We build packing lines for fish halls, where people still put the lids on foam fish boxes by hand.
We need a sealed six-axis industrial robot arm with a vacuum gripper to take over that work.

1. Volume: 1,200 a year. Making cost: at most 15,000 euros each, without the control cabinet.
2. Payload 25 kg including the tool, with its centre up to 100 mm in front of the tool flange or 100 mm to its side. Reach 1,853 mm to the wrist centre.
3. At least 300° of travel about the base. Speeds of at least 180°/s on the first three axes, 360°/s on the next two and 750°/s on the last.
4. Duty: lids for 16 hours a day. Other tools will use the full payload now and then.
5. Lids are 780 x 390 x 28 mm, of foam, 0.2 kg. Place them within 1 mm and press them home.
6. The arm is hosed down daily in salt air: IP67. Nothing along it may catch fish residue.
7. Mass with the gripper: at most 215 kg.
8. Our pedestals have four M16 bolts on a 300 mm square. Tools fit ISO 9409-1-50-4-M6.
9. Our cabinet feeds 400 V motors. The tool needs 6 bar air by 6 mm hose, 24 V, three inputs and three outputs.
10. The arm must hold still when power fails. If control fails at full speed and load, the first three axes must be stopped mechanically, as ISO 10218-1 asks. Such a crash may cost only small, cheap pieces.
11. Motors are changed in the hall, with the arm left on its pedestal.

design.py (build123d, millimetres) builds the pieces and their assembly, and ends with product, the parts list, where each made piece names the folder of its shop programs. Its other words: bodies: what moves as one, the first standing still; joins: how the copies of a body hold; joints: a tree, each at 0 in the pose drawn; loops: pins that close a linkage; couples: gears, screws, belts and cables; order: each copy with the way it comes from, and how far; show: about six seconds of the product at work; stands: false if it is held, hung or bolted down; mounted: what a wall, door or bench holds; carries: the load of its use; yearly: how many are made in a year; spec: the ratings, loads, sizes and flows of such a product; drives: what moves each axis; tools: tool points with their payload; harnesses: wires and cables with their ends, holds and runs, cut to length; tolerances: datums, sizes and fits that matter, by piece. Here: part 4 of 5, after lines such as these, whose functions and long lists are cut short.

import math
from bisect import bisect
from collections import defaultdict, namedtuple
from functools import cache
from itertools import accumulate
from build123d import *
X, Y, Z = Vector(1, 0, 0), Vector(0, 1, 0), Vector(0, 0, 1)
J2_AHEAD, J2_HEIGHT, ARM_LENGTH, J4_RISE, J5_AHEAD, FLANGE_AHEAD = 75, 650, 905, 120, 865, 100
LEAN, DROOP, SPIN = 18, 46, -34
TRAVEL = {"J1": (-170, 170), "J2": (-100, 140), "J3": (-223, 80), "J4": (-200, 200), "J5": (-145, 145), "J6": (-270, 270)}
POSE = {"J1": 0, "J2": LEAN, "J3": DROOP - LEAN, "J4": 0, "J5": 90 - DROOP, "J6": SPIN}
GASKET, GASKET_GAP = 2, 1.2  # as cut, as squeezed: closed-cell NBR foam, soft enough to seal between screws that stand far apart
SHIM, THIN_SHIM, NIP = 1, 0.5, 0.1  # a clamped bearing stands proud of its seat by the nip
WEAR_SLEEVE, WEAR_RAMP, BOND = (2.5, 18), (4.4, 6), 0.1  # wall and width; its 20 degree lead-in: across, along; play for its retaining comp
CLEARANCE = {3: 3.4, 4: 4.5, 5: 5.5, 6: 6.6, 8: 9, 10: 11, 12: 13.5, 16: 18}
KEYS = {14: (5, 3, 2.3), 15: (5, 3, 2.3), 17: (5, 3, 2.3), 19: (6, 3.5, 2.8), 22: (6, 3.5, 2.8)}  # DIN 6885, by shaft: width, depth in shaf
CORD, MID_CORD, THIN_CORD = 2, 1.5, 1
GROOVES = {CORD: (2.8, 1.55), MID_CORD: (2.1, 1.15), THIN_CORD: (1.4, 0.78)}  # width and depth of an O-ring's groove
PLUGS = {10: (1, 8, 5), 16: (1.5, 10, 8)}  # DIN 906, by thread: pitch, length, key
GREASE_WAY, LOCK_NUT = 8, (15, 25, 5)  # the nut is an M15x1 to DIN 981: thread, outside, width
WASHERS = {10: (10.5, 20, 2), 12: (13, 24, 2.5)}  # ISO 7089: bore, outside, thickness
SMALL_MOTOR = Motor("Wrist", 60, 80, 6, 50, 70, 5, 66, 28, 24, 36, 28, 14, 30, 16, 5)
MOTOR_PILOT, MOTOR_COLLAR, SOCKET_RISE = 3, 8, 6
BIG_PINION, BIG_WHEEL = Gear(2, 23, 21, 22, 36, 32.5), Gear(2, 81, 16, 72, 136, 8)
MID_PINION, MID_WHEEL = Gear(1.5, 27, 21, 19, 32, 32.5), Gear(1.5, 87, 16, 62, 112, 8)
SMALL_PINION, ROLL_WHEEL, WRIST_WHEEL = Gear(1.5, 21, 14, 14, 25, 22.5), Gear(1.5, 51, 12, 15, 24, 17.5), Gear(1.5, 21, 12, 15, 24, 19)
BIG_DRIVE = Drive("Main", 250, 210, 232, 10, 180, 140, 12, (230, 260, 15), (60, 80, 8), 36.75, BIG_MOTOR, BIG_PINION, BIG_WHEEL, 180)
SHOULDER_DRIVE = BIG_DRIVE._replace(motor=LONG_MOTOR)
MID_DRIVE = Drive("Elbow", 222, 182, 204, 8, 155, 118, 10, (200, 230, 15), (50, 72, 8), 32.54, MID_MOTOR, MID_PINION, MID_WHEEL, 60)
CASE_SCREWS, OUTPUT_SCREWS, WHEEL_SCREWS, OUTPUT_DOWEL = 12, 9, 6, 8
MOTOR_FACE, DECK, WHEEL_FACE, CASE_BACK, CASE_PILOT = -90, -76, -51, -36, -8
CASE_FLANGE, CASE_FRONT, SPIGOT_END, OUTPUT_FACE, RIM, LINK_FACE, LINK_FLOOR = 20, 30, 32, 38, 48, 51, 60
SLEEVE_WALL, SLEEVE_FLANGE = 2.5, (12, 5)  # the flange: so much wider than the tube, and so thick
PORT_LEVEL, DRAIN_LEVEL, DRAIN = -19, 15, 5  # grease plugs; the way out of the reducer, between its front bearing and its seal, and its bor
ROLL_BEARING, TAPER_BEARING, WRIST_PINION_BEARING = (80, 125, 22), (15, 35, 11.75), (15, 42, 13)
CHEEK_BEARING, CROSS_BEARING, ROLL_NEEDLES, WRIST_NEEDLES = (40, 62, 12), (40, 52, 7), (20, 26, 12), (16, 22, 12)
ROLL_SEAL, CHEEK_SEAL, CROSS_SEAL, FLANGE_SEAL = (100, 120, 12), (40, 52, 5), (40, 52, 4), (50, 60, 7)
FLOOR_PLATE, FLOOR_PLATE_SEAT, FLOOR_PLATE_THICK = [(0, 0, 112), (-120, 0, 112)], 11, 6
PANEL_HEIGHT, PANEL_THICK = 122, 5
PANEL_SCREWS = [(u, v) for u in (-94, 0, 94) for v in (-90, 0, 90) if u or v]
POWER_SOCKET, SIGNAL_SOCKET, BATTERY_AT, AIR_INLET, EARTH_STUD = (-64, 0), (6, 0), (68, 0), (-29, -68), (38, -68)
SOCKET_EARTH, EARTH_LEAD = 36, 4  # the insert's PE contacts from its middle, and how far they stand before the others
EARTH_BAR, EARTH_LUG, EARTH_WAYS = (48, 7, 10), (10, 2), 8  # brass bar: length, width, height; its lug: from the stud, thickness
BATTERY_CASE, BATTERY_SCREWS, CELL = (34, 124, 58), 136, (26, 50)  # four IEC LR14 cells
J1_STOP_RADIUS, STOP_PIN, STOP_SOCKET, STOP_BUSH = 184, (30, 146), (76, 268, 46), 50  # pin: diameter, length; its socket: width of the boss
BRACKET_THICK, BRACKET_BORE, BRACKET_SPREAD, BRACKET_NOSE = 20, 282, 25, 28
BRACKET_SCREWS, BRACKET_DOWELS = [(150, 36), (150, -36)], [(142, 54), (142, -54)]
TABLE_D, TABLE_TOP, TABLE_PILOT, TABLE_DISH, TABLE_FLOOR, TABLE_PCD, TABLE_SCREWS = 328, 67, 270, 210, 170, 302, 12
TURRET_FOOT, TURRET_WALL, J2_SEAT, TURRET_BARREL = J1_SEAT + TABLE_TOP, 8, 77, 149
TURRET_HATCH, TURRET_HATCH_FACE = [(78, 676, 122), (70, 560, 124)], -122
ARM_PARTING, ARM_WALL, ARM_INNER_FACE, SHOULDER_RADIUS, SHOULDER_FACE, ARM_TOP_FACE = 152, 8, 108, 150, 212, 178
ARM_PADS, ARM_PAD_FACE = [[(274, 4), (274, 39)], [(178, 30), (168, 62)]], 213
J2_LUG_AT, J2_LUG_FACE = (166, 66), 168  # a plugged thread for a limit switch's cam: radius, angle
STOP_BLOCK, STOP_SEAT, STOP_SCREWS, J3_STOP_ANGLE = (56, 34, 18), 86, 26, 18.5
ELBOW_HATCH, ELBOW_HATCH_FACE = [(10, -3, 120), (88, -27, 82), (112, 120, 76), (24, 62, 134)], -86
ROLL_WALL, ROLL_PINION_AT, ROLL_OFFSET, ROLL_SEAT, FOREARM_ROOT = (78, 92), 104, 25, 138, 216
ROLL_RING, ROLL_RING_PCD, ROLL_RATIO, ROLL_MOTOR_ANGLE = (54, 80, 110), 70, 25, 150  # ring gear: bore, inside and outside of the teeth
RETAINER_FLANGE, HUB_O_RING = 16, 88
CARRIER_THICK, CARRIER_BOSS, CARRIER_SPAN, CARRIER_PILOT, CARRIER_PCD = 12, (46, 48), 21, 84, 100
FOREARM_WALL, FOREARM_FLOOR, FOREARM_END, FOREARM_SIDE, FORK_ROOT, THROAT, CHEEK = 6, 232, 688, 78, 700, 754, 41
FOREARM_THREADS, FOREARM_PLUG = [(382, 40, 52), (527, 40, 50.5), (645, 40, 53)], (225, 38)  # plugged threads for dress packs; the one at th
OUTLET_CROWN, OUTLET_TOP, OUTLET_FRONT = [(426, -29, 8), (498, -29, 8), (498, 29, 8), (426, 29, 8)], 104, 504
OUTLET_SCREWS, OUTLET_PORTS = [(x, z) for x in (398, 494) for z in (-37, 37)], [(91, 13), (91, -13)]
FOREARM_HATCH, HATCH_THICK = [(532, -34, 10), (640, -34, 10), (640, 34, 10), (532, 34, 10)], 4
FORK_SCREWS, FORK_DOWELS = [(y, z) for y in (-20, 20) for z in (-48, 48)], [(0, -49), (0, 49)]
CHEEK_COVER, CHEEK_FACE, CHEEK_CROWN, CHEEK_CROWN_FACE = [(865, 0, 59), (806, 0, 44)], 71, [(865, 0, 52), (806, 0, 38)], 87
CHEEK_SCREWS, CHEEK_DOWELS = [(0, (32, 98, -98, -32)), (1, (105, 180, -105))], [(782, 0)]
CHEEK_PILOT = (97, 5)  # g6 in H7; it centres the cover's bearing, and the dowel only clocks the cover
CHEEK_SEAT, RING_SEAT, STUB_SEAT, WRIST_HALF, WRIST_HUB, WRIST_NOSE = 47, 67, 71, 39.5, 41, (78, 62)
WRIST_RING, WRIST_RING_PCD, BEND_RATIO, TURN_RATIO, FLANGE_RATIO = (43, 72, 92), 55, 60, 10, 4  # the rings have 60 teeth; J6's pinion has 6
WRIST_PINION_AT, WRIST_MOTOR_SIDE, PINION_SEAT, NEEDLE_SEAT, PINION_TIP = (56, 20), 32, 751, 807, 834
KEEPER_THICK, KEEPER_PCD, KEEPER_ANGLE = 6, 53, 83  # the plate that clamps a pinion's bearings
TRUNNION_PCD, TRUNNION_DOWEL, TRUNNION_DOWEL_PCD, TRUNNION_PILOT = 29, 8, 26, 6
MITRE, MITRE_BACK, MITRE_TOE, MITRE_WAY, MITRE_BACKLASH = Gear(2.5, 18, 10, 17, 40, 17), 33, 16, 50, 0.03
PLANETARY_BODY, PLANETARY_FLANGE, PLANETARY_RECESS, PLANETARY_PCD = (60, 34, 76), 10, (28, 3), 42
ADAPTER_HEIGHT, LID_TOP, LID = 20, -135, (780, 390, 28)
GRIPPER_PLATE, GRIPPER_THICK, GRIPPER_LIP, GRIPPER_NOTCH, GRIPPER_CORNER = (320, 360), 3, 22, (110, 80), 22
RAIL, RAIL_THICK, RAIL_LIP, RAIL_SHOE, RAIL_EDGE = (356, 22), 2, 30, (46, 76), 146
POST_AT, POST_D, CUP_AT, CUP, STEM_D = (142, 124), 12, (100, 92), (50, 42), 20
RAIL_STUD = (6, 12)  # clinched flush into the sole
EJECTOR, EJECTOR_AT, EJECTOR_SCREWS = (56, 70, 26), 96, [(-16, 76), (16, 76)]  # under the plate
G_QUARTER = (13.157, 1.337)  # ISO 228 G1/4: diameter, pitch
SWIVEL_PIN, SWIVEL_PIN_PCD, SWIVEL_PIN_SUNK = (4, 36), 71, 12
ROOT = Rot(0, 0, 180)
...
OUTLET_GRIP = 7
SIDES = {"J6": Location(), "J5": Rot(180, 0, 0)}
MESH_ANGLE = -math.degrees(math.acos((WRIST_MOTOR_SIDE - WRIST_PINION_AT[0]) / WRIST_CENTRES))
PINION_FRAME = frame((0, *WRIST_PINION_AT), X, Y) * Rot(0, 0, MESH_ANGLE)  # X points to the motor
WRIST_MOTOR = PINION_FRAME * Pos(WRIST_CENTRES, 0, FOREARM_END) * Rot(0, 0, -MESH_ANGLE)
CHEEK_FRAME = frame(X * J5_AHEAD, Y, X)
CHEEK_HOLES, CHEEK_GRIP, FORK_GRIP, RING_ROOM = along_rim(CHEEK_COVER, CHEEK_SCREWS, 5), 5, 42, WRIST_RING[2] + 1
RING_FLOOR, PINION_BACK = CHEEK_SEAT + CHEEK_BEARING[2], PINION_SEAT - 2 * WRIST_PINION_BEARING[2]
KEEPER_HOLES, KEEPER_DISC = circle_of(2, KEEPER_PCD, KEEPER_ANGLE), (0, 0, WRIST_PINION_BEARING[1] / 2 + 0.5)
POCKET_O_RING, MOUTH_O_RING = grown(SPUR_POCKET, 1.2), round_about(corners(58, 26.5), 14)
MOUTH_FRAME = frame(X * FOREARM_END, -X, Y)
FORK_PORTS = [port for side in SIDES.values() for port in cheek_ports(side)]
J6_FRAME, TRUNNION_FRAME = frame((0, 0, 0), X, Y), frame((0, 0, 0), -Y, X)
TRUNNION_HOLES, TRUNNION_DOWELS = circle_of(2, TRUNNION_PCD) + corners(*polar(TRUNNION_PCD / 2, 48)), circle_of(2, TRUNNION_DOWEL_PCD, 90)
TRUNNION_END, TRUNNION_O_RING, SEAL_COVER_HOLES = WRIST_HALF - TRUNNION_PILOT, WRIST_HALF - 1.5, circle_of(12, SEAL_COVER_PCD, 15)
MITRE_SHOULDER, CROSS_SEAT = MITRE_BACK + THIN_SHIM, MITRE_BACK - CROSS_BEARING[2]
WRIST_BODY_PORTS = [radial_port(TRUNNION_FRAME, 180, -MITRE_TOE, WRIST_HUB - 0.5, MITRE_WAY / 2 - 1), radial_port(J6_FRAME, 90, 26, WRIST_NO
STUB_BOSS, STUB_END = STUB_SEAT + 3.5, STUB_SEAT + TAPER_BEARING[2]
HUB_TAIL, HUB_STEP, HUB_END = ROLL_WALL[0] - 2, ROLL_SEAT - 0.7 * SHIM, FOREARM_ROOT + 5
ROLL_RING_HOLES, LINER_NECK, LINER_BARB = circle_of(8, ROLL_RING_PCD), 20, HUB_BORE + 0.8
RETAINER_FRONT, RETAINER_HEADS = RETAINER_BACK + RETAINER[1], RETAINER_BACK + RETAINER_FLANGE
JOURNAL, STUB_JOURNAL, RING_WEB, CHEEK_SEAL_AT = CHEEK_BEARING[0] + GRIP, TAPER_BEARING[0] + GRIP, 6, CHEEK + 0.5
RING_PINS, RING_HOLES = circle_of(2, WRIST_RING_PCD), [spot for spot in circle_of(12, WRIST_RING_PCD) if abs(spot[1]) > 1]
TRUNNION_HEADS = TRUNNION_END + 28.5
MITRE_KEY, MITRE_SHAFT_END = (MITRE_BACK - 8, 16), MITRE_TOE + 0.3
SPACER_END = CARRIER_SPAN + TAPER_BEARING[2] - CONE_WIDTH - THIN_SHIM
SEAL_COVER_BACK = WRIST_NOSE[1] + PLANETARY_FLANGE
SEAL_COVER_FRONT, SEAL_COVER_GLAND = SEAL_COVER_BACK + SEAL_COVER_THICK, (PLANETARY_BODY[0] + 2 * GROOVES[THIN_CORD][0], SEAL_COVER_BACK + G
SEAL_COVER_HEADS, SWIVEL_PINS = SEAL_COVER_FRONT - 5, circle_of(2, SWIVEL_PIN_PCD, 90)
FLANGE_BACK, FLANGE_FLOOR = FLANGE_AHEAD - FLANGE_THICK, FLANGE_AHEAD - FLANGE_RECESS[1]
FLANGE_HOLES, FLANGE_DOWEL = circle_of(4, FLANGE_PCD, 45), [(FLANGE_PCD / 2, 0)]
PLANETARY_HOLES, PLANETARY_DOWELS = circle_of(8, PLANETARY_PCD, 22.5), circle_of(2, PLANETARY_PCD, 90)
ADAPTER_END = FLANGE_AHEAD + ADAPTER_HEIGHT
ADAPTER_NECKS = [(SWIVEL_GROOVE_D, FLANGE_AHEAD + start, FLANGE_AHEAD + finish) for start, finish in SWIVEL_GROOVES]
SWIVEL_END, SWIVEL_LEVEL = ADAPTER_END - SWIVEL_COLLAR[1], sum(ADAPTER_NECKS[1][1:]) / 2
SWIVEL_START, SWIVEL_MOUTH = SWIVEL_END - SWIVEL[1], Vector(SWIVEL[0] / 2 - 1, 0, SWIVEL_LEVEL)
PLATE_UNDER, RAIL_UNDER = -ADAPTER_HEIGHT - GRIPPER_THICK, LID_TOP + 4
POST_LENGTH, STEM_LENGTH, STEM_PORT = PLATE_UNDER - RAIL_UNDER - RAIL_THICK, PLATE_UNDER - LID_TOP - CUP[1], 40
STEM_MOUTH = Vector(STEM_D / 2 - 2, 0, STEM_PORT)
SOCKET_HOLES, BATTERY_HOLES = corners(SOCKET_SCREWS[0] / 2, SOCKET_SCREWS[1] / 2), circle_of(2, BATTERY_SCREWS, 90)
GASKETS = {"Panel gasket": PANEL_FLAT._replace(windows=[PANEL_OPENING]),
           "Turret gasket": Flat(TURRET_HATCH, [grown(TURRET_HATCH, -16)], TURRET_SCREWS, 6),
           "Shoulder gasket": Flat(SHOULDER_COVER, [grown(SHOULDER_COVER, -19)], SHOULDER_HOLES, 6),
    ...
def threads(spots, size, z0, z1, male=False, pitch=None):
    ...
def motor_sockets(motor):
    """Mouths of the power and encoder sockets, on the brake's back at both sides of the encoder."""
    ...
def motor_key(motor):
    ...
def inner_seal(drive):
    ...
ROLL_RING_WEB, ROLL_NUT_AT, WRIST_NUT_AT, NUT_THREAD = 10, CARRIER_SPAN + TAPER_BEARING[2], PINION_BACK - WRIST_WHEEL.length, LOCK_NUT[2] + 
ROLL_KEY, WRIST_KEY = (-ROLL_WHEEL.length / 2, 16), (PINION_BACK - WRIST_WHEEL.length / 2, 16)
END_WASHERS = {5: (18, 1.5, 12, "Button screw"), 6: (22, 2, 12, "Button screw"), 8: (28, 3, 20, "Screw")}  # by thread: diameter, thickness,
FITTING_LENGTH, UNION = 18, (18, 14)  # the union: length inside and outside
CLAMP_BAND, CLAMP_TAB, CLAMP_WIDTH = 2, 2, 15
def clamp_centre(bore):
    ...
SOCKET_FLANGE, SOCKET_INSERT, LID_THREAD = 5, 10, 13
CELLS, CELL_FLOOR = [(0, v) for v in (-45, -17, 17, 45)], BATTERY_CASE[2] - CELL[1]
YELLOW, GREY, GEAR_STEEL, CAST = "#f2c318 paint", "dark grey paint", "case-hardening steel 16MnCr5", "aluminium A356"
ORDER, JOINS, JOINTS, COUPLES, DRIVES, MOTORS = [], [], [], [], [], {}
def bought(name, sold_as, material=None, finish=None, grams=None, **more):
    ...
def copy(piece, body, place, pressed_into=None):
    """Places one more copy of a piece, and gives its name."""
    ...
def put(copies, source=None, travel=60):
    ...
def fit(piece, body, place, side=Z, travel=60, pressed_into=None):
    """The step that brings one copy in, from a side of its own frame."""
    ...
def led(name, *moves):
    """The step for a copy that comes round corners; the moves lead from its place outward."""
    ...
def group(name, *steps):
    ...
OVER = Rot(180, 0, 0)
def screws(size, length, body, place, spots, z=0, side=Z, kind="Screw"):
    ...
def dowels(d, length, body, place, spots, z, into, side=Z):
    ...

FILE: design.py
def spring_pins(d, length, body, place, spots, z, into, side=Z):
    piece = bought(f"Spring pin {d}x{length}", f"slotted spring pin ISO 8752 {d} x {length}, heavy duty", "spring steel", "blackened steel")
    return put([copy(piece, body, place * Pos(u, v, z), into) for u, v in spots], way(place, side), length + 5)


def seal(size, body, place, housing, side=-Z, travel=40):
    piece = bought("Shaft seal {}x{}x{}".format(*size), "rotary shaft seal {} x {} x {}, type A, FKM, stainless spring".format(*size), "rubber FKM", "black rubber")
    return fit(piece, body, place, side, travel, housing)


def o_ring(bore, body, place, side, cord=CORD, travel=150):
    """It lies in the groove of the flange at place, which faces that side."""
    piece = bought(f"O-ring {bore}x{cord}", f"ORING {bore}x{cord}")
    return fit(piece, body, place * Pos(side * (-GROOVES[cord][1] / 2)), side, travel)


def laid_o_ring(name, circles, body, place, cord=MID_CORD):
    """It lies in the groove round the circles, in a face that looks along -Z."""
    bore = round(outline(circles).outer_wire().length / math.pi)
    piece = bought(f"{name} O-ring", f"sealing ring of round cord, {bore} x {cord}, NBR 70", "rubber NBR", "black rubber")
    return fit(piece, body, place * Pos(0, 0, GROOVES[cord][1] / 2), -Z, 30)


def shim(bore, outside, body, place, z, side, thickness=SHIM, travel=90):
    """Its thickness is chosen at assembly, to set a mesh or a preload."""
    piece = bought(f"Shim {bore}x{outside}x{thickness}", f"precision shim ring, {bore} x {outside} x {thickness}", "steel", "steel")
    return fit(piece, body, place * Pos(0, 0, z), side, travel)


def output_screws(drive, body, place):
    size, spots = drive.out_screw, output_holes(drive)
    washer = bought(f"Washer M{size}", f"ISO7089 M{size}")
    return [put([copy(washer, body, place * Pos(u, v, LINK_FLOOR)) for u, v in spots], way(place), 20), screws(size, 40, body, place, spots, LINK_FLOOR + WASHERS[size][2])]


def wear_sleeve(drive, body, place, link):
    """The track of a joint's outer seal, bonded to the link's spigot."""
    track = drive.seal[0]
    piece = bought(f"Wear sleeve {track}", f"ground shaft wear sleeve {track} x {WEAR_SLEEVE[1]}, with lead-in", "stainless steel", "stainless steel")
    sleeve = copy(piece, body, place * Pos(0, 0, LINK_FACE - WEAR_SLEEVE[1]))
    JOINS.append([sleeve, link, "glue"])
    return put(sleeve, way(place, -Z), 40)


def key(shaft, body, place, middle, length):
    width, depth, _ = KEYS[shaft]
    piece = bought(f"Key {width}x{length}", f"parallel key DIN6885 A {width} x {width} x {length}", "steel C45", "steel")
    return fit(piece, body, place * Pos(shaft / 2 - depth, 0, middle), X, 10)


def end_screw(size, body, place):
    d, thick, length, kind = END_WASHERS[size]
    washer = bought(f"End washer M{size}", f"shaft end washer {CLEARANCE[size]} x {d} x {thick}", "steel C45", "blackened steel")
    return [fit(washer, body, place, travel=30), screws(size, length, body, place, CENTRE, thick, kind=kind)]


def lock_nut(body, place):
    thread, _, width = LOCK_NUT
    return fit(bought("Lock nut", f"self-locking slotted shaft nut M{thread}x1", "steel", "blackened steel", threads=threads(CENTRE, thread, width, 0, pitch=1)), body, place, travel=30)


def needle_bearing(size, body, place, housing, travel):
    name = f"HK{size[0]}{size[2]}"
    piece = bought(f"Needle bearing {name}", "drawn cup needle bearing {}, {} x {} x {}".format(name, *size), "bearing steel", "ground steel", 13)
    return fit(piece, body, place, -Z, travel, housing)


BEARINGS = {"Roll": (ROLL_BEARING, "angular contact ball bearing 7016, matched back to back", 850), "Taper": (TAPER_BEARING, "taper roller bearing 30202", 52),
            "Pinion": (WRIST_PINION_BEARING, "angular contact ball bearing 7302 B, 40 degrees, matched back to back", 80),
            "Cheek": (CHEEK_BEARING, "ball bearing 6908", 112), "Cross": (CROSS_BEARING, "ball bearing 6808", 33)}


def bearing(name, place, outer, inner):
    """Both rings; outer and inner are each (body, the copy that it is pressed to, or None if it slides in and is clamped)."""
    size, sold_as, grams = BEARINGS[name]
    sold_as, outer_share = sold_as + ", {} x {} x {}".format(*size), 0.35 if name == "Taper" else 0.78
    return [copy(bought(f"{name} bearing {ring} ring", sold_as, "bearing steel", "ground steel", round(grams * share)), body, place, mate)
            for ring, share, (body, mate) in (("outer", outer_share, outer), ("inner", 1 - outer_share, inner))]


def hinge(name, parent, body, place):
    limits = {"range": [end - POSE[name] for end in TRAVEL[name]]} if name in TRAVEL else {}
    JOINTS.append({"name": name, "type": "hinge", "on": parent, "moves": body, "at": list(place.position), "axis": list(way(place)), **limits})


def couple(follower, leader, ratio, between, **more):
    COUPLES.append({"follows": follower, "drive": leader, "ratio": ratio, "between": between, **more})


# By motor: kW at 3000 rpm; rated, peak and brake N m; rated A; top rpm; grams. At 1 N m an ampere, their back EMF at top speed is 300 to 340 V.
SUPPLY = 400
RATINGS = {"Waist": (3, 9.5, 28.6, 16, 9.5, 5000, 8200), "Shoulder": (4.5, 14.3, 43, 32, 14, 5000, 11200),
           "Elbow": (1.7, 5.5, 16, 13, 6, 5000, 5200), "Wrist": (0.5, 1.6, 4.8, 2.5, 1.7, 6000, 1700)}
# By axis: degrees a second, efficiency of the gearing, and the N m that it bears at start and stop
GEARING = {"J1": (205, 0.8, 2940), "J2": (205, 0.8, 2940), "J3": (260, 0.8, 1225), "J4": (415, 0.7, 170), "J5": (415, 0.6, 150), "J6": (880, 0.7, 80)}
# By reducer: N m without end at 15 rpm and up to 5 rpm, grams
REDUCERS = {"Main": (1176, 1635, 19500), "Elbow": (490, 680, 14600)}
PINIONS = {BIG_PINION: "Main pinion", MID_PINION: "Elbow pinion", SMALL_PINION: "Wrist pinion"}


def servo(axis, motor, gear, body, place, rotor_place, ratio):
    """A motor with its pinion, built on the bench; gives the group and the pinion."""
    (power, torque, most, holding, amps, rpm, grams), (speed, efficiency, limit) = RATINGS[motor.name], GEARING[axis]
    rated, peak = int(torque * ratio * efficiency), min(int(most * ratio * efficiency), limit)
    sold_as = f"AC servo motor {SUPPLY} V {power} kW, {motor.square} flange, {torque} N m, peak {most} N m, {rpm} rpm, with oil seal, 90 V brake of {holding} N m and absolute encoder"
    spin, end = f"{axis} rotor", threads(CENTRE, motor.end_screw, motor.reach, motor.reach - 2.5 * motor.end_screw)
    stator = copy(bought(f"{motor.name} motor stator", sold_as, "steel", "black paint", round(0.52 * grams)), body, place)
    rotor = copy(bought(f"{motor.name} motor rotor", sold_as, "steel", "steel", round(0.24 * grams), threads=end), spin, rotor_place)
    brake = copy(bought(f"{motor.name} motor brake", sold_as, "steel", GREY, round(0.22 * grams)), body, place)
    cap = copy(bought(f"{motor.name} encoder", sold_as, "PBT-GF30", "#c0281e plastic", round(0.016 * grams)), body, place)
    board = copy(bought(f"{motor.name} encoder board", sold_as, "FR4", "green plastic", round(0.003 * grams)), body, place)
    pinion = copy(PINIONS[gear], spin, rotor_place * Pos(0, 0, MOTOR_COLLAR))
    hinge(spin, body, spin, rotor_place)
    DRIVES.append({"joint": axis, "by": [stator, rotor], "rated": rated, "peak": peak, "speed": speed, "brake": True, **({"with": "J5"} if axis == "J6" else {})})
    MOTORS[axis] = (motor, brake, place, amps)
    return group(f"{axis} motor", put([stator, rotor, brake, cap, board]), o_ring(motor.pilot + CORD, body, place, Z), key(motor.shaft, spin, rotor_place, *motor_key(motor)),
                 put(pinion, way(place)), *end_screw(motor.end_screw, spin, rotor_place * Pos(0, 0, MOTOR_COLLAR + gear.length))), pinion


def plugs(body, link, ports):
    steps = []
    for mouth, _, size in ports:
        pitch, length, socket = PLUGS[size]
        piece = bought(f"Plug M{size}", f"taper screw plug DIN906 M{size}x{pitch}, steel, hexagon socket {socket}", "steel", "blackened steel",
                       threads=threads(CENTRE, size, 0, -length, True, pitch))
        steps.append(fit(piece, body, link * mouth * Pos(0, 0, -PLUG_SUNK), travel=20))
    return steps


def main_joint(axis, drive, joint, output, housing, body, link):
    """The steps that put reducer, seals and motor into a housing."""
    (running, slow, grams), spin, up = REDUCERS[drive.name], f"{axis} input", way(joint)
    sold_as = f"hollow cycloidal reducer with angular contact bearings, {drive.ratio} to 1, {running} N m at 15 rpm, {slow} N m at 5 rpm"
    case = copy(bought(f"{drive.name} reducer case", sold_as, "steel", "blackened steel", round(0.4 * grams)), body, joint)
    carrier = copy(bought(f"{drive.name} reducer carrier", sold_as, "steel", "ground steel", round(0.55 * grams),
                          threads=threads(output_holes(drive), drive.out_screw, OUTPUT_FACE, OUTPUT_FACE - 22)), link, output)
    shaft = copy(bought(f"{drive.name} reducer input", sold_as, "steel", "ground steel", round(0.05 * grams),
                        threads=threads(wheel_holes(drive), 5, WHEEL_FACE, WHEEL_FACE + 12)), spin, joint)
    wheel = copy(f"{drive.name} wheel", spin, joint * Pos(0, 0, WHEEL_FACE))
    hinge(spin, body, spin, joint)
    reducer = group(f"{axis} reducer", put([case, carrier, shaft]), seal(inner_seal(drive), body, joint * Pos(0, 0, CASE_FRONT) * OVER, case),
                    put(wheel, -up), screws(5, 16, spin, joint, wheel_holes(drive), WHEEL_FACE - drive.wheel.length, -Z),
                    o_ring(drive.pilot + CORD, body, joint, -Z), o_ring(drive.sleeve_seal[0], link, output * Pos(0, 0, OUTPUT_FACE - SLEEVE_FLANGE[1]), Z),
                    o_ring(DRAIN + 1, body, joint * Pos(drain_hole(drive)[0]), -Z),
                    fit(f"{drive.name} sleeve", link, output, travel=150), fit(f"{drive.name} liner", link, output, travel=150),
                    dowels(OUTPUT_DOWEL, 20, link, output, output_dowel(drive), OUTPUT_FACE - 10, carrier))
    mount, motor = motor_place(drive, joint), drive.motor
    unit, pinion = servo(axis, motor, drive.pinion, body, mount, mount, drive.ratio * drive.wheel.teeth / drive.pinion.teeth)
    couple(spin, axis, drive.ratio, [shaft, carrier], unit=True)
    couple(f"{axis} rotor", spin, -drive.wheel.teeth / drive.pinion.teeth, [pinion, wheel])
    return [seal(drive.sleeve_seal, body, joint * Pos(0, 0, DECK - drive.sleeve_seal[2]), housing, Z, 150), put(reducer, up, 160),
            screws(drive.case_screw, {8: 35, 10: 40}[drive.case_screw], body, joint, case_holes(drive), CASE_FLANGE),
            seal(drive.seal, body, joint * Pos(0, 0, RIM - drive.seal[2]), housing, Z),
            put(unit, -up, 280), screws(motor.screw, {6: 20, 8: 25}[motor.screw], body, mount, motor_holes(motor), -motor.flange, -Z)]


HOLDS, LAID_AFTER = defaultdict(dict), {}


def pillars(body):
    steps = []
    for name, clamp in (item for item in CLAMPS.items() if item[1].body == body):
        pillar = bought(f"Pillar {clamp.pillar}", f"hexagon standoff M6 x {clamp.pillar}, male and female", "steel", "zinc steel",
                        threads=threads(CENTRE, 6, 0, -7, True) + threads(CENTRE, 6, clamp.pillar, clamp.pillar - 11))
        steps.append(fit(pillar, body, clamp.link * clamp.foot, travel=220))
    return steps


def lay_harness(harness, *names):
    """The harness is laid at this step; then its clamps are closed round it and screwed down."""
    LAID_AFTER[harness] = ORDER[-1]["put"][-1]
    for name in names:
        body, link, foot, pillar, bore = CLAMPS[name]
        top = link * foot * Pos(0, 0, pillar)
        clip = copy(bought(f"Harness clamp {bore}", f"rubber-lined P-clip DIN 3016, {bore} x {CLAMP_WIDTH}", "steel", "zinc steel"), body, top)
        ORDER.extend([led(clip, way(top) * 3, way(top, Y) * -7, way(top) * 180), screws(6, 10, body, top, CENTRE, CLAMP_TAB)])
        HOLDS[harness][name] = {"by": clip, "at": list(point(top, *clamp_centre(bore))), "along": list(way(top, X)), "after": clip}


def close(cover, gasket, body, link, face, size, length, grip, flat=False, fittings=()):
    """A gasket, its cover and their screws on a side face of a link; fittings go into the cover on the bench."""
    out, sheet = math.copysign(1, face), GASKETS[gasket]
    side = link * Plane.XZ.offset(-face).location
    lid = copy(cover, body, side * Pos(0, 0, -out * (GASKET_GAP + grip / 2) - grip / 2) if flat else link)
    return [fit(gasket, body, side * Pos(0, 0, -(GASKET + out * GASKET_GAP) / 2), Z * -out, 160),
            put(group(cover.lower(), put(lid), *fittings) if fittings else lid, way(link, Y * out), 160),
            screws(size, length, body, side, sheet.holes, -out * (GASKET_GAP + grip), Z * -out)]


def bulkhead(name, body, place):
    sold_as = {"Air union": "push-in bulkhead union for 6 mm hose, M12x1, with sealing ring", "Tool socket": "M12 panel socket, 8 poles, IP67, with cap"}[name]
    return fit(bought(name, sold_as, "brass", "nickel", 18, threads=threads(CENTRE, 12, 0, -UNION[0], True, 1)), body, place, travel=25)


# ---------------------------------------------------------------- axes, and the order of assembly from the base out

J1, J2, J3, J4 = ROOT * J1_FRAME, ROOT * J2_FRAME, ELBOW * J3_FRAME, ELBOW * J4_FRAME
J5, J6 = WRIST * frame((0, 0, 0), Y, X), TOOL * OVER * Pos(0, 0, -FLANGE_AHEAD)
hinge("J1", "base", "turret", J1)
hinge("J2", "turret", "arm", J2)
hinge("J3", "arm", "elbow", J3)
hinge("J4", "elbow", "forearm", J4 * Pos(0, 0, ROLL_FRONT - ROLL_BEARING[2]))
hinge("J5", "forearm", "wrist", J5)
hinge("J6", "wrist", "tool", J6 * Pos(0, 0, SEAL_COVER_BACK) * OVER)
PANEL_FACE = ROOT * PANEL_FRAME * Pos(0, 0, GASKET_GAP + PANEL_THICK)
EARTH_BAR_AT = PANEL_FACE * Pos(*EARTH_STUD, -PANEL_THICK) * OVER
OUTLETS = [FORE * frame(spot, X, Z) for spot in on_end(OUTLET_FRONT, OUTLET_PORTS)]


def build_base():
    ORDER.extend([put(copy("Base", "base", ROOT)), fit("Stop bush", "base", ROOT * Pos(STOP_MOUTH - Z * STOP_SOCKET[2]), pressed_into="Base-1"),
                  *plugs("base", ROOT, BASE_PORTS)])
    ORDER.extend(main_joint("J1", BIG_DRIVE, J1, J1, "Base-1", "base", "turret") + pillars("base"))


def build_panel():
    steps = [put(copy("Connector panel", "base", PANEL_FACE * Pos(0, 0, -PANEL_THICK)))]
    for name, at, contacts in (("Power socket", POWER_SOCKET, "40 poles and leading PE, 16 A 500 V"), ("Signal socket", SIGNAL_SOCKET, "40 poles, 10 A 250 V")):
        socket = bought(name, f"heavy-duty bulkhead connector with gasket, size 16 B, {contacts}", "aluminium", "grey paint", 260)
        steps += [fit(socket, "base", PANEL_FACE * Pos(at)), screws(4, 10, "base", PANEL_FACE * Pos(at), SOCKET_HOLES, SOCKET_FLANGE)]
    box, sold_as = PANEL_FACE * Pos(BATTERY_AT), "sealed battery case for four C cells, 6 V, with 0.5 A resettable fuse"
    case = copy(bought("Battery case", sold_as, "ABS", "black plastic", 110, threads=threads(CENTRE, 4, BATTERY_CASE[2], BATTERY_CASE[2] - LID_THREAD)), "base", box)
    cell = bought("Cell", "alkaline cell LR14, 1.5 V", "steel", "copper", 68)
    steps += [put(case, way(box)), screws(4, 10, "base", box, BATTERY_HOLES, SOCKET_FLANGE), put([copy(cell, "base", box * Pos(u, v, CELL_FLOOR)) for u, v in CELLS], way(box)),
              fit(bought("Battery lid", "lid with contacts for a battery case", "ABS", "black plastic", 20), "base", box * Pos(0, 0, BATTERY_CASE[2])),
              screws(4, 16, "base", box, CENTRE, BATTERY_CASE[2] + SOCKET_FLANGE), bulkhead("Air union", "base", PANEL_FACE * Pos(AIR_INLET)),
              fit(bought("Earth stud", "ISO4762 M6x16", finish="brass"), "base", PANEL_FACE * Pos(EARTH_STUD)),
              fit(bought("Earth bar", f"earth bar with {EARTH_WAYS} screw terminals for 0.5 to 6 mm2, tinned", "brass", "brass"), "base", EARTH_BAR_AT),
              fit(bought("Earth nut", "ISO4032 M6", finish="brass"), "base", EARTH_BAR_AT * Pos(0, 0, EARTH_LUG[1]))]
    panel = group("panel", *steps)
    ORDER.extend([fit("Panel gasket", "base", ROOT * PANEL_FRAME * Pos(0, 0, (GASKET_GAP - GASKET) / 2)), put(panel, way(PANEL_FACE)), screws(5, 12, "base", PANEL_FACE, PANEL_SCREWS)])


def build_turret():
    stop = J1 * BRACKET_FRAME
    bracket = group("J1 stop", put(copy("Stop bracket", "turret", stop)), dowels(10, 28, "turret", stop, BRACKET_DOWELS, -15, "Stop bracket-1", -Z))
    table = group("turntable", put(copy("Turntable", "turret", J1)), wear_sleeve(BIG_DRIVE, "turret", J1, "Turntable-1"),
                  dowels(OUTPUT_DOWEL, 20, "turret", J1, TABLE_DOWEL, TABLE_TOP - 10, "Turntable-1"),
                  o_ring(TABLE_PILOT, "turret", J1 * Pos(0, 0, TABLE_TOP + GROOVES[CORD][1]), Z))
    turret = group("turret", put(copy("Turret", "turret", ROOT)), *plugs("turret", ROOT, TURRET_PORTS))
    ORDER.extend([put(table, Z), *output_screws(BIG_DRIVE, "turret", J1), put(turret, Z), led(bracket, Z * -18, way(stop, X) * 60),
                  *({**screws(8, length, "turret", place, spots, z, side), "travel": TURRET_FOOT}
                    for length, place, spots, z, side in ((30, J1, TABLE_HOLES, LINK_FACE, -Z), (50, stop, BRACKET_SCREWS, BRACKET_THICK, Z))),
                  *plugs("base", ROOT, ROOF_PORTS), fit("Stop pin", "base", ROOT * Pos(STOP_MOUTH - Z * STOP_SOCKET[2]), travel=STOP_SOCKET[2] + 4),
                  screws(8, 25, "base", ROOT * PIN_SCREW, CENTRE, PIN_SHANK / 2 + 25)])
    ORDER.extend(main_joint("J2", SHOULDER_DRIVE, J2, ARM * J2_OUTPUT, "Turret-1", "turret", "arm") + pillars("turret"))

def build_arm():
    side = ARM * Plane.XZ.location
    arm = group("upper arm", put(copy("Upper arm", "arm", ARM)), *(fit(name, "arm", ARM * place) for name, (_, place) in BUFFERS.items()),
                screws(8, 8, "arm", side, ARM_PAD_HOLES, 1 - ARM_PAD_FACE, -Z, "Button screw"), screws(10, 12, "arm", side, J2_LUG, -J2_LUG_FACE, -Z),
                *(screws(buffer.screw, {8: 20, 12: 25}[buffer.screw], "arm", ARM * place, buffer_holes(buffer), buffer_grip(buffer)) for buffer, place in BUFFERS.values()),
                wear_sleeve(BIG_DRIVE, "arm", ARM * J2_OUTPUT, "Upper arm-1"), wear_sleeve(MID_DRIVE, "arm", ARM * J3_OUTPUT, "Upper arm-1"))
    ORDER.extend([put(arm, way(J2)), *output_screws(BIG_DRIVE, "arm", ARM * J2_OUTPUT), *pillars("arm")])


def hypoid_set(axis, ratio, diameter, nut, end, grams):
    sold_as = f"hypoid reducer gear set, lapped pair, ring {diameter} mm, {ratio} to 1"
    return (bought(f"{axis} ring gear", sold_as, "steel", "ground steel", grams),
            bought(f"{axis} hypoid pinion", sold_as, "steel", "ground steel", 180, threads=threads(CENTRE, LOCK_NUT[0], nut, end, True, 1)))


def build_elbow():
    ring_piece, pinion_piece = hypoid_set("J4", ROLL_RATIO, ROLL_RING[2], ROLL_NUT_AT - 2, ROLL_NUT_AT + NUT_THREAD, 950)
    ring, ahead = copy(ring_piece, "forearm", J4), way(J4)
    JOINS.extend([f"Hub liner-{k}", "Roll hub-1", "snap"] for k in (1, 2))
    hub = group("roll hub", put(copy("Roll hub", "forearm", J4)), *(fit("Hub liner", "forearm", J4 * mouth) for mouth in (Pos(0, 0, HUB_END), Pos(0, 0, HUB_TAIL) * OVER)),
                *(put(bearing("Roll", J4 * Pos(0, 0, z), ("elbow", None), ("forearm", "Roll hub-1")), -ahead, 120) for z in (ROLL_SEAT + ROLL_BEARING[2], ROLL_SEAT)),
                shim(80, 100, "forearm", J4, ROLL_SEAT - SHIM, -Z), put(ring, -ahead, 80), screws(5, 20, "forearm", J4, ROLL_RING_HOLES, ROLL_SEAT - ROLL_RING_WEB, -Z),
                spring_pins(6, 16, "forearm", J4, HUB_PIN, FOREARM_ROOT - 9, "Roll hub-1"))
    seat_of, spin = ELBOW * CARRIER_FRAME, "J4 pinion"
    out, mount = way(seat_of), seat_of * ROLL_MOTOR
    pinion, wheel = copy(pinion_piece, spin, seat_of), copy("Roll wheel", spin, seat_of * OVER)
    hinge(spin, "elbow", spin, seat_of * OVER)
    shaft = group("J4 pinion shaft", put(pinion), shim(15, 21, spin, seat_of, -ROLL_WHEEL.length - SHIM, Z), key(ROLL_WHEEL.bore, spin, seat_of, *ROLL_KEY), put(wheel, out))
    motor, motor_pinion = servo("J4", SMALL_MOTOR, SMALL_PINION, "elbow", mount, mount, ROLL_RATIO * ROLL_WHEEL.teeth / SMALL_PINION.teeth)
    couple(spin, "J4", ROLL_RATIO, [pinion, ring], unit=True)
    couple("J4 rotor", spin, -ROLL_WHEEL.teeth / SMALL_PINION.teeth, [motor_pinion, wheel])
    near, far = (bearing("Taper", seat_of * cup, ("elbow", "Roll carrier-1"), (spin, None)) for cup in (Pos(0, 0, TAPER_BEARING[2]) * OVER, Pos(0, 0, CARRIER_SPAN)))
    carrier = group("J4 carrier", put(copy("Roll carrier", "elbow", seat_of)),
                    put(near, -out), put(shaft, -out), fit("Carrier spacer", spin, seat_of), shim(15, 21, spin, seat_of, SPACER_END, Z, THIN_SHIM), put(far, out),
                    lock_nut(spin, seat_of * Pos(0, 0, ROLL_NUT_AT)), laid_o_ring("Carrier", CARRIER_O_RING, "elbow", seat_of),
                    fit(bought("End cap", f"sealing end cap {TAPER_BEARING[1]} x 7", "rubber NBR", "black rubber"), "elbow", seat_of * Pos(0, 0, CARRIER_BOSS[1]), pressed_into="Roll carrier-1"),
                    put(motor, out), screws(5, 12, "elbow", mount, motor_holes(SMALL_MOTOR), -SMALL_MOTOR.flange, -Z))
    stop = ELBOW * STOP_FRAME
    elbow = group("elbow", put(copy("Elbow housing", "elbow", ELBOW)), *plugs("elbow", ELBOW, ELBOW_PORTS),
                  seal(MID_DRIVE.sleeve_seal, "elbow", J4 * Pos(0, 0, ROLL_WALL[1] - MID_DRIVE.sleeve_seal[2]), "Elbow housing-1", Z, 140), put(hub, ahead, 150),
                  shim(112, 125, "elbow", J4, ROLL_FRONT, Z), o_ring(ROLL_BEARING[1], "elbow", J4 * Pos(0, 0, RETAINER_BACK), Z),
                  fit("Bearing retainer", "elbow", J4), screws(5, 25, "elbow", J4, RETAINER_HOLES, RETAINER_HEADS),
                  seal(ROLL_SEAL, "elbow", J4 * Pos(0, 0, RETAINER_FRONT) * OVER, "Bearing retainer-1"),
                  needle_bearing(ROLL_NEEDLES, "elbow", seat_of * Pos(0, 0, -ROLL_POCKET) * OVER, "Elbow housing-1", 40),
                  put(carrier, out, 70), screws(5, 20, "elbow", seat_of, CARRIER_HOLES, CARRIER_THICK),
                  *main_joint("J3", MID_DRIVE, J3, ARM * J3_OUTPUT, "Elbow housing-1", "elbow", "arm"), *pillars("elbow"),
                  dowels(8, 20, "elbow", stop, CENTRE, -11, "Elbow housing-1"), fit("Stop block", "elbow", stop), screws(8, 25, "elbow", stop, STOP_HOLES, STOP_BLOCK[2] - 8))
    ORDER.extend([put(elbow, -way(J3)), *output_screws(MID_DRIVE, "arm", ARM * J3_OUTPUT)])
    lay_harness("Arm", "base", "turret low", "turret high", "arm low", "arm high", "elbow")


def wrist_train(axis, ratio, leader, ring, last_stage=1):
    """The steps that put one cheek's seal, bearings and pinion shaft into the fork, and those that put its motor on the plate."""
    side, spin, fork = FORE * SIDES[axis], f"{axis} pinion", "Wrist fork-1"
    shaft, cheek, mount = side * PINION_FRAME, side * CHEEK_FRAME, side * WRIST_MOTOR
    pinion, wheel, back = copy(f"{axis} hypoid pinion", spin, shaft), copy("Wrist wheel", spin, shaft * Pos(0, 0, PINION_BACK) * OVER), -way(shaft)
    hinge(spin, "forearm", spin, shaft * Pos(0, 0, PINION_SEAT))
    unit = group(f"{axis} pinion shaft", put(pinion), shim(15, 21, spin, shaft, PINION_SEAT, -Z),
                 *(put(bearing("Pinion", shaft * Pos(0, 0, z), ("forearm", None), (spin, pinion)), back) for z in (PINION_BACK + WRIST_PINION_BEARING[2], PINION_BACK)),
                 key(WRIST_WHEEL.bore, spin, shaft, *WRIST_KEY))
    motor, motor_pinion = servo(axis, SMALL_MOTOR, SMALL_PINION, "forearm", mount, mount * Rot(0, 0, MESH_ANGLE), abs(ratio) * last_stage * WRIST_WHEEL.teeth / SMALL_PINION.teeth)
    couple(spin, leader, ratio, [pinion, ring], unit=True)
    couple(f"{axis} rotor", spin, -WRIST_WHEEL.teeth / SMALL_PINION.teeth, [motor_pinion, wheel])
    return ([seal(CHEEK_SEAL, "forearm", cheek * Pos(0, 0, CHEEK_SEAL_AT), fork, Z),
             needle_bearing(WRIST_NEEDLES, "forearm", shaft * Pos(0, 0, NEEDLE_SEAT - WRIST_NEEDLES[2]), fork, 120),
             shim(33, 42, "forearm", shaft, PINION_SEAT, -Z), put(unit, back, 140),  # chosen from 1 to 1.5 for the measured pair, so that the keeper has its nip
             fit("Bearing keeper", "forearm", shaft * Pos(0, 0, PINION_BACK - KEEPER_THICK) * Rot(0, 0, KEEPER_ANGLE), -Z, 30),
             screws(5, 16, "forearm", shaft, KEEPER_HOLES, PINION_BACK - KEEPER_THICK, -Z), put(wheel, back, 30), lock_nut(spin, shaft * Pos(0, 0, WRIST_NUT_AT) * OVER),
             laid_o_ring("Pocket", POCKET_O_RING, "forearm", shaft * Pos(0, 0, FORK_ROOT))],
            [put(motor, back), screws(5, 12, "forearm", mount, motor_holes(SMALL_MOTOR), -SMALL_MOTOR.flange, -Z)])


def cheek_shaft(piece, body, place, ring):
    """The bench steps of trunnion and cross shaft. A sleeve presses the bearing on by its inner ring; the cover's bearing later holds it on the fork's shoulder."""
    shaft = copy(piece, body, place)
    return [put(shaft), spring_pins(6, 12, body, place, RING_PINS, RING_SEAT + RING_WEB - 12, shaft), put(ring, way(place), 30),
            screws(5, 12, body, place, RING_HOLES, RING_SEAT + RING_WEB), shim(40, 46, body, place, RING_FLOOR, -Z),
            put(bearing("Cheek", place * Pos(0, 0, CHEEK_SEAT), ("forearm", None), (body, shaft)), -way(place))]


def stub_bearing(piece, body, place):
    """The steps that put a cheek cover's bearing on its shaft."""
    return [shim(15, 21, body, place, STUB_SEAT - SHIM, Z), put(bearing("Taper", place * Pos(0, 0, STUB_END) * OVER, ("forearm", None), (body, f"{piece}-1")), way(place), 20)]


def build_wrist():
    ahead, left, down = way(J4), way(J5), way(J6)
    forearm = group("forearm", put(copy("Forearm", "forearm", FORE)), o_ring(HUB_O_RING, "forearm", J4 * Pos(0, 0, FOREARM_ROOT), -Z), *plugs("forearm", FORE, FOREARM_PORTS),
                    *(screws(5, 6, "forearm", FORE, [(x, y)], z, kind="Button screw") for x, y, z in FOREARM_THREADS))
    ORDER.extend([put(forearm, ahead), {**screws(8, 30, "forearm", J4, HUB_HOLES, FOREARM_FLOOR), "travel": FORK_ROOT - FOREARM_ROOT}, *pillars("forearm")])
    trunnion_at, cross_at, nose = WRIST * TRUNNION_FRAME, J5 * Rot(0, 0, SPIN), WRIST * J6_FRAME
    rings = {axis: copy(hypoid_set(axis, ratio, WRIST_RING[2], WRIST_NUT_AT + 1.5, WRIST_NUT_AT - NUT_THREAD, 260)[0], body, place)
             for axis, ratio, body, place in (("J5", BEND_RATIO, "wrist", trunnion_at), ("J6", TURN_RATIO, "J6 cross", cross_at))}
    hinge("J6 cross", "wrist", "J6 cross", cross_at * Pos(0, 0, WRIST_HALF))
    hinge("J6 input", "wrist", "J6 input", J6 * Pos(0, 0, PLANETARY_BODY[1]) * OVER)
    trains = [wrist_train("J5", -BEND_RATIO, "J5", rings["J5"]), wrist_train("J6", TURN_RATIO, "J6 cross", rings["J6"], FLANGE_RATIO)]
    shafts = ((trunnion_at, "wrist", "Trunnion", "J5"), (cross_at, "J6 cross", "Cross shaft", "J6"))
    plate = group("motor plate", put(copy("Motor plate", "forearm", FORE)), laid_o_ring("Mouth", MOUTH_O_RING, "forearm", FORE * MOUTH_FRAME * OVER))
    fork = group("fork", put(copy("Wrist fork", "forearm", FORE)), *plugs("forearm", FORE, FORK_PORTS), *trains[0][0], *trains[1][0],
                 dowels(6, 30, "forearm", J4, FORK_DOWELS, FOREARM_END - 9, "Wrist fork-1", -Z), put(plate, -ahead), *trains[0][1], *trains[1][1])
    ORDER.extend([put(fork, ahead, 140), screws(8, 70, "forearm", J4, FORK_SCREWS, FORK_ROOT + FORK_GRIP)])
    lay_harness("Forearm", "elbow rear", "forearm")

    # The mitres lie before J6's last reduction, so they and their keys carry a quarter of its torque: 21 N m at most.
    mitre = bought("Mitre gear", "case-hardened straight mitre gear, module 2.5, 18 teeth, bore 17 with keyway, lapped in pairs", "steel", "ground steel", 130)
    driven, driver = copy(mitre, "J6 input", J6), copy(mitre, "J6 cross", cross_at)
    sold_as = f"sealed planetary reducer with crossed roller output bearing and keyed input shaft, {FLANGE_RATIO} to 1, 50 N m, peak 90 N m, 3 arcmin"
    case = copy(bought("Flange reducer case", sold_as, "steel", "black paint", 490), "wrist", nose)
    carrier = copy(bought("Flange reducer carrier", sold_as, "steel", "nickel", 500, threads=threads(PLANETARY_HOLES, 4, FLANGE_BACK, FLANGE_BACK - 10)), "tool", J6)
    sun = copy(bought("Flange reducer input", sold_as, "steel", "ground steel", 90, threads=threads(CENTRE, 6, MITRE_SHAFT_END, MITRE_SHAFT_END + 12)), "J6 input", J6)
    couple("J6 input", "J6", FLANGE_RATIO, [sun, carrier], unit=True)
    couple("J6 cross", "J6 input", 1, [driver, driven])
    body = group("wrist body", put(copy("Wrist body", "wrist", WRIST)), *plugs("wrist", WRIST, WRIST_BODY_PORTS), put(driver, left, 30),
                 put(bearing("Cross", cross_at * Pos(0, 0, CROSS_SEAT), ("wrist", "Wrist body-1"), ("J6 cross", driver)), left, 20),
                 seal(CROSS_SEAL, "wrist", J5 * Pos(0, 0, WRIST_HALF) * OVER, "Wrist body-1"),
                 o_ring(CHEEK_BEARING[0], "wrist", trunnion_at * Pos(0, 0, TRUNNION_O_RING - 0.4), Z, MID_CORD, 20))
    # The cross shaft's cone is pressed on at the bench. The trunnion's covers its screws, so it follows them, warmed to 120 C.
    stubs = {piece: stub_bearing(piece, link, at) for at, link, piece, _ in shafts}
    # Six screws hold J5's peak torque by friction alone, and so do the ring gear's ten; dowels and spring pins back them up.
    trunnion = group("trunnion", *cheek_shaft("Trunnion", "wrist", trunnion_at, rings["J5"]),
                     dowels(TRUNNION_DOWEL, 24, "wrist", trunnion_at, TRUNNION_DOWELS, TRUNNION_END - 14, "Trunnion-1", -Z))
    cross = group("cross shaft", *cheek_shaft("Cross shaft", "J6 cross", cross_at, rings["J6"]), *stubs["Cross shaft"],
                  shim(17, 24, "J6 cross", cross_at, MITRE_BACK, -Z, THIN_SHIM), key(MITRE.bore, "J6 cross", cross_at, *MITRE_KEY))
    washer, screw = end_screw(6, "J6 cross", cross_at * Pos(0, 0, MITRE_TOE) * OVER)
    ORDER.extend([put(body, down, 120), put(cross, left, 70), led(*washer["put"], left * -3, down * 100), {**screw, "travel": 100},
                  put(trunnion, -left, 60), screws(6, 40, "wrist", trunnion_at, TRUNNION_HOLES, TRUNNION_HEADS), *stubs["Trunnion"]])
    for at, _, _, axis in shafts:
        side, cheek = FORE * SIDES[axis], FORE * SIDES[axis] * Plane.XZ.location
        lid = group(f"{axis} cover", put(copy("Cheek cover", "forearm", side)), o_ring(CHEEK_PILOT[0], "forearm", side * CHEEK_FRAME * Pos(0, 0, CHEEK_FACE - GROOVES[MID_CORD][1]), -Z, MID_CORD, 20))
        ORDER.extend([dowels(5, 12, "forearm", cheek, CHEEK_DOWELS, -CHEEK_FACE - 5, "Wrist fork-1", -Z),
                      put(lid, way(at)), screws(4, 12, "forearm", cheek, CHEEK_HOLES, -CHEEK_FACE - CHEEK_GRIP, -Z)])
    reducer = group("J6 reducer", put([case, carrier, sun]), shim(17, 24, "J6 input", J6, MITRE_BACK, -Z, THIN_SHIM), key(MITRE.bore, "J6 input", J6, *MITRE_KEY),
                    put(driven, -down, 30), *end_screw(6, "J6 input", J6 * Pos(0, 0, MITRE_TOE) * OVER))
    cover = group("seal cover", put(copy("Seal cover", "wrist", nose)), o_ring(PLANETARY_BODY[0], "wrist", nose * Pos(0, 0, SEAL_COVER_BACK), -Z, THIN_CORD),
                  seal(FLANGE_SEAL, "wrist", nose * Pos(0, 0, SEAL_COVER_FRONT) * OVER, "Seal cover-1"))
    # The spigot centres the flange. Its spring pins give to the pitch of the reducer's holes, and its screws draw them in
    flange = group("tool flange", put(copy("Tool flange", "tool", J6)), spring_pins(5, 12, "tool", J6, PLANETARY_DOWELS, FLANGE_BACK - 5.5, "Tool flange-1", -Z),
                   dowels(6, 16, "tool", J6, FLANGE_DOWEL, FLANGE_AHEAD - 8, "Tool flange-1"))
    ORDER.extend([o_ring(PLANETARY_BODY[0], "wrist", nose * Pos(0, 0, WRIST_NOSE[1]), Z, THIN_CORD), put(reducer, down, 80), put(cover, down),
                  screws(3, 25, "wrist", nose, SEAL_COVER_HOLES, SEAL_COVER_HEADS), put(flange, down), screws(4, 16, "tool", J6, PLANETARY_HOLES, FLANGE_FLOOR)])


def close_covers():
    floor, side = ROOT * Pos(0, 0, FLOOR_PLATE_SEAT), ARM * Plane.XZ.location
    plate = group("floor plate", put(copy("Floor plate", "base", floor * Pos(0, 0, -FLOOR_PLATE_THICK))), laid_o_ring("Floor", FLOOR_O_RING, "base", floor * OVER, CORD))
    ORDER.extend([put(plate, -Z, 20), screws(5, 12, "base", floor, FLOOR_SCREWS, -FLOOR_PLATE_THICK, -Z, "Button screw"),
                  *close("Turret cover", "Turret gasket", "turret", ROOT, TURRET_HATCH_FACE, 6, 20, HOOD_FLANGE),
                  fit(bought("Earth screw", "ISO4762 M6x10", finish="brass"), "arm", ARM * ARM_EARTH * Pos(0, 0, 1)),
                  *close("Shoulder cover", "Shoulder gasket", "arm", ARM, SHOULDER_FACE, 6, 16, DISH_GRIP),
                  *close("Arm cover", "Arm gasket", "arm", ARM, ARM_TOP_FACE, 6, 16, DISH_GRIP),
                  *(screws(8, 8, "arm", side, [(spot.X, spot.Z)], -spot.Y, -Z, "Button screw") for spot in COVER_PLUGS),
                  *close("Elbow cover", "Elbow gasket", "elbow", ELBOW, ELBOW_HATCH_FACE, 6, 20, HOOD_FLANGE),
                  *close("Outlet box", "Outlet gasket", "forearm", FORE, FOREARM_SIDE, 4, 16, OUTLET_GRIP,
                         fittings=[bulkhead("Air union", "forearm", OUTLETS[0]), bulkhead("Tool socket", "forearm", OUTLETS[1])]),
                  *(step for sign in (1, -1) for step in close("Forearm hatch", "Hatch gasket", "forearm", FORE, sign * FOREARM_SIDE, 4, 12, HATCH_THICK, flat=True))])


GRIPPER = TOOL * Pos(0, 0, PLATE_UNDER)
SWIVEL_RING = WRIST * J6_FRAME
SWIVEL_OUT, SWIVEL_IN = J6 * Pos(0, 0, ADAPTER_END), SWIVEL_RING * frame(SWIVEL_MOUTH, X)
STEMS = [GRIPPER * Pos(x, y, -STEM_LENGTH) * Rot(0, 0, -math.copysign(90, y)) for x, y in corners(*CUP_AT)]


def build_gripper():
    cup = bought("Suction cup", "bellows suction cup 50 mm, silicone, G1/4 male", "silicone", "black rubber", 45, threads=threads(CENTRE, G_QUARTER[0], 0, -9, True, G_QUARTER[1]))
    fitting = bought("Hose fitting", "straight push-in fitting M5 for 6 mm hose", "brass", "nickel", 6, threads=threads(CENTRE, 5, 0, -4, True))
    ejector = bought("Ejector", "vacuum ejector with silencer and four push-in ports, 6 bar", "aluminium", "blue paint", 210, threads=threads(EJECTOR_SCREWS, 4, 0, -8))
    stud, rails = bought("Rail stud", "STUD M{}x{}".format(*RAIL_STUD), finish="stainless steel"), []
    for k, turn in enumerate((0, 180), 1):
        sole = TOOL * Pos(0, 0, RAIL_UNDER) * Rot(0, 0, turn)
        rail, feet = copy("Press rail", "tool", sole), [sole * Pos(spot) for spot in corners(*POST_AT)[:2]]
        rails.append(group(f"rail {k}", put(rail), put([copy(stud, "tool", foot, rail) for foot in feet], -Z),
                           put([copy("Rail post", "tool", foot * Pos(0, 0, RAIL_THICK)) for foot in feet], Z)))
    steps = [put(copy("Gripper plate", "tool", GRIPPER * Pos(0, 0, GRIPPER_THICK) * Rot(0, 180, 0))), fit(ejector, "tool", GRIPPER, -Z),
             screws(4, 8, "tool", GRIPPER, EJECTOR_SCREWS, GRIPPER_THICK, kind="Button screw"),
             put([copy("Cup stem", "tool", stem) for stem in STEMS], -Z), *(put(rail, -Z) for rail in rails),
             screws(6, 12, "tool", GRIPPER, corners(*CUP_AT) + corners(*POST_AT), GRIPPER_THICK, kind="Button screw"),
             put([copy(cup, "tool", stem * OVER) for stem in STEMS], -Z), *(fit(fitting, "tool", stem * frame(STEM_MOUTH, X), travel=20) for stem in STEMS)]
    gripper = group("gripper", *steps)
    hinge("swivel", "tool", "swivel", J6 * Pos(0, 0, SWIVEL_LEVEL))
    adapter = group("adapter", put(copy("Tool adapter", "tool", J6)), fit(fitting, "tool", SWIVEL_OUT, travel=20),
                    *(o_ring(round(d), "tool", J6 * Pos(0, 0, (start + finish - GROOVES[CORD][1]) / 2), -Z, travel=30) for d, start, finish in ADAPTER_NECKS[::-2]),
                    fit("Swivel ring", "swivel", SWIVEL_RING, -Z, 30), fit(fitting, "swivel", SWIVEL_IN, travel=20),
                    dowels(*SWIVEL_PIN, "swivel", SWIVEL_RING, SWIVEL_PINS, SWIVEL_START + SWIVEL_PIN_SUNK - SWIVEL_PIN[1], "Swivel ring-1", -Z))
    ORDER.extend([put(adapter, -Z), put(gripper, -Z), screws(6, 35, "tool", J6, FLANGE_HOLES, ADAPTER_END + GRIPPER_THICK)])
    lay_harness("Gripper air", "hose")
    ORDER.append(fit(bought("Box lid", "foam lid of a 20 kg fish box", "foam", "white plastic", 190, prop=True), "tool", TOOL * Pos(0, 0, LID_TOP), -Z))


for stage in (build_base, build_turret, build_arm, build_elbow, build_wrist, build_panel, close_covers, build_gripper):
    stage()


# The controller stands in a cabinet of its own, and its stop circuit opens the contactors of the servo amplifier.
#   Motors: 400 V three-phase, one amplifier channel each; 9.5 A (J1), 14 A (J2), 6 A (J3), 1.7 A (J4 to J6), three times that at peak.
#   Brakes: 90 V, 0.3 A each, from the amplifier's brake output; they close without power. Both come by the power socket.
#   Encoders: 5 V, 0.3 A each, and a serial pair to the servo board, in one screened twisted-pair cable each from the signal socket.
#   Each screen has its own contact in every plug, from the encoder's case to the controller's earth bar.
#   Turn counters: 6 V, under 1 mA, from the battery case through its 0.5 A fuse, looped from encoder to encoder in a screened twisted pair, whose screen lies on their cases.
#   Tool socket: 24 V, 0.7 A, three inputs and three outputs of the controller, by the signal socket, in two screened cables.
#   Every wire and cable that lies with the phases is insulated for 600 V.
#   Earth: by the power socket's own PE contact, which makes first and breaks last, to the earth bar on the panel's stud; no numbered contact carries it.
#   From the bar, one wire to each motor, whose bare flange earths its housing, and one to the upper arm.
#   Air: 6 bar from the cell's valve, through the arm and J6's swivel to the ejector; with the valve shut, the cups vent through its silencer.
# The arm's harness and the forearm's part at two plug pairs and a hose union under the elbow cover.
# Each run through a joint is clamped so that it is free of twist at the middle of the joint's travel.

MOTOR_LEADS = {"Waist": ("Mega-Fit 2x3", "AWG14", "AWG16"), "Shoulder": ("Mega-Fit 2x3", "AWG12", "AWG16"),
               "Elbow": ("Mini-Fit 2x3", "AWG18", "AWG22"), "Wrist": ("Micro-Fit 2x3", "AWG20", "AWG22")}  # plug, phase, brake
POWER_NETS = (("U", "red"), ("V", "white"), ("W", "black"), ("PE", "green-yellow"), ("BK+", "orange"), ("BK-", "brown"))
ENCODER_NETS = (("5V", "red 0.25 mm2", 0.3), ("0V", "black 0.25 mm2", 0.3), ("REQ", "green", 0.02), ("XREQ", "white", 0.02), ("screen", "screen", 0))
TOOL_NETS = ((("24V", "red 0.25 mm2", 0.7), ("0V", "blue 0.25 mm2", 0.7), ("RI1", "green", 0.01), ("RO1", "white", 0.2), ("screen 1", "screen", 0)),
             (("RI2", "red", 0.01), ("RI3", "blue", 0.01), ("RO2", "green", 0.2), ("RO3", "white", 0.2), ("screen 2", "screen", 0)))
BATTERY_NETS = (("screen", "screen", 0), ("6V", "violet", 0.001), ("return", "grey", 0.001))
HOSE = {"kind": "PU hose 6x4 blue", "d": 6}
PARTING = {"wrist power": ("Micro-Fit 2x6", (-48, -112, 50)), "wrist signal": ("Micro-Fit 2x12", (-52, -134, 50)), "wrist air": ("fitting", (-60, -152, 50))}
WRIST_PINS = {axis: (("wrist power", len(POWER_NETS) * k), ("wrist signal", len(ENCODER_NETS) * k)) for k, axis in enumerate(sorted(SIDES))}
TOOL_PINS, BATTERY_PINS = ("wrist signal", 10), ("wrist signal", 20)


def lead(link, *spots):
    return [list(point(link, *spot)) for spot in spots]


def end(piece, by, place, at, out, **more):
    return {"on": piece, "by": by, "at": list(point(place, *at)), "out": list(way(place, out)), **more}

def panel_end(piece, at, amps):
    """The crimp contacts of a socket's insert, in four rows, and its PE terminal."""
    place = PANEL_FACE * Pos(*at, -SOCKET_INSERT)
    return end(piece, "spring", place, (0, 0, 0), -Z, amps=amps,
               pins={str(k + 1): list(point(place, 7 * (k % 4 - 1.5), 6 * (k // 4 - 4.5))) for k in range(40)} | {"PE": list(point(place, y=-SOCKET_EARTH))})


def plugged(axis):
    """The plugs of one motor."""
    motor, brake, place, _ = MOTORS[axis]
    angled = {"exit": list(way(place, X if axis == "J4" else -X))} if axis not in SIDES else {}
    return {f"{axis} {name}": end(brake, by, place, mouth, -Z, row=list(way(place, Y)), keyed="coding rib and axis label", **angled)
            for name, by, mouth in zip(("power", "encoder"), (MOTOR_LEADS[motor.name][0], "JST PHD 2x4"), motor_sockets(motor))}


def parting_plugs(other, out):
    return {name: {"by": by, "mates": f"{other}.{name}", "body": "elbow", "at": list(point(ELBOW, *at)), "out": list(way(ELBOW, out)), "row": list(way(ELBOW, X))}
            for name, (by, at) in PARTING.items()}


# In the next five, start and finish are each an end and the number of its pins that come before.
def power_wires(axis, start, finish, earth=None):
    """Earth is the terminal that the PE wire comes from, where that isn't the start's own pin."""
    motor, _, _, amps = MOTORS[axis]
    _, phase_wire, brake_wire = MOTOR_LEADS[motor.name]
    return [["PE" if net == "PE" else f"{axis} {net}", earth if earth and net == "PE" else f"{start[0]}.{start[1] + pin}", f"{finish[0]}.{finish[1] + pin}",
             f"{phase_wire if pin < 5 else brake_wire} PTFE flex 600 V {colour}", amps if pin < 4 else 0.3 * (pin > 4)] for pin, (net, colour) in enumerate(POWER_NETS, 1)]


def screened_cable(name, nets, start, finish):
    pairs = len(nets) // 2
    return {"kind": f"{pairs}x2x0.14 screened twisted-pair robot cable 600 V", "d": {1: 3.2, 2: 4}[pairs], "from": start[0], "to": finish[0],
            "cores": [[f"{name} {net}", str(start[1] + pin), str(finish[1] + pin), colour, load] for pin, (net, colour, load) in enumerate(nets, 1)]}


def encoder_cable(axis, start, finish):
    return screened_cable(axis, ENCODER_NETS, start, finish)


def tool_cables(start, finish):
    return [screened_cable("Tool", nets, *((name, before + k * len(nets)) for name, before in (start, finish))) for k, nets in enumerate(TOOL_NETS)]


def battery_loop(*stops):
    return [screened_cable("Battery", BATTERY_NETS, start, finish) for start, finish in zip(stops, stops[1:])]


def harness(name, ends, holds, loose, braided, wires, cables):
    """The wires lie loose where they twist through a joint, and in braid where they lie still."""
    return {"name": name, "after": LAID_AFTER[name], "ends": ends, "holds": {**HOLDS[name], **holds}, "wires": wires, "cables": cables,
            "runs": loose + [{"via": run, "cover": "braid"} for run in braided]}
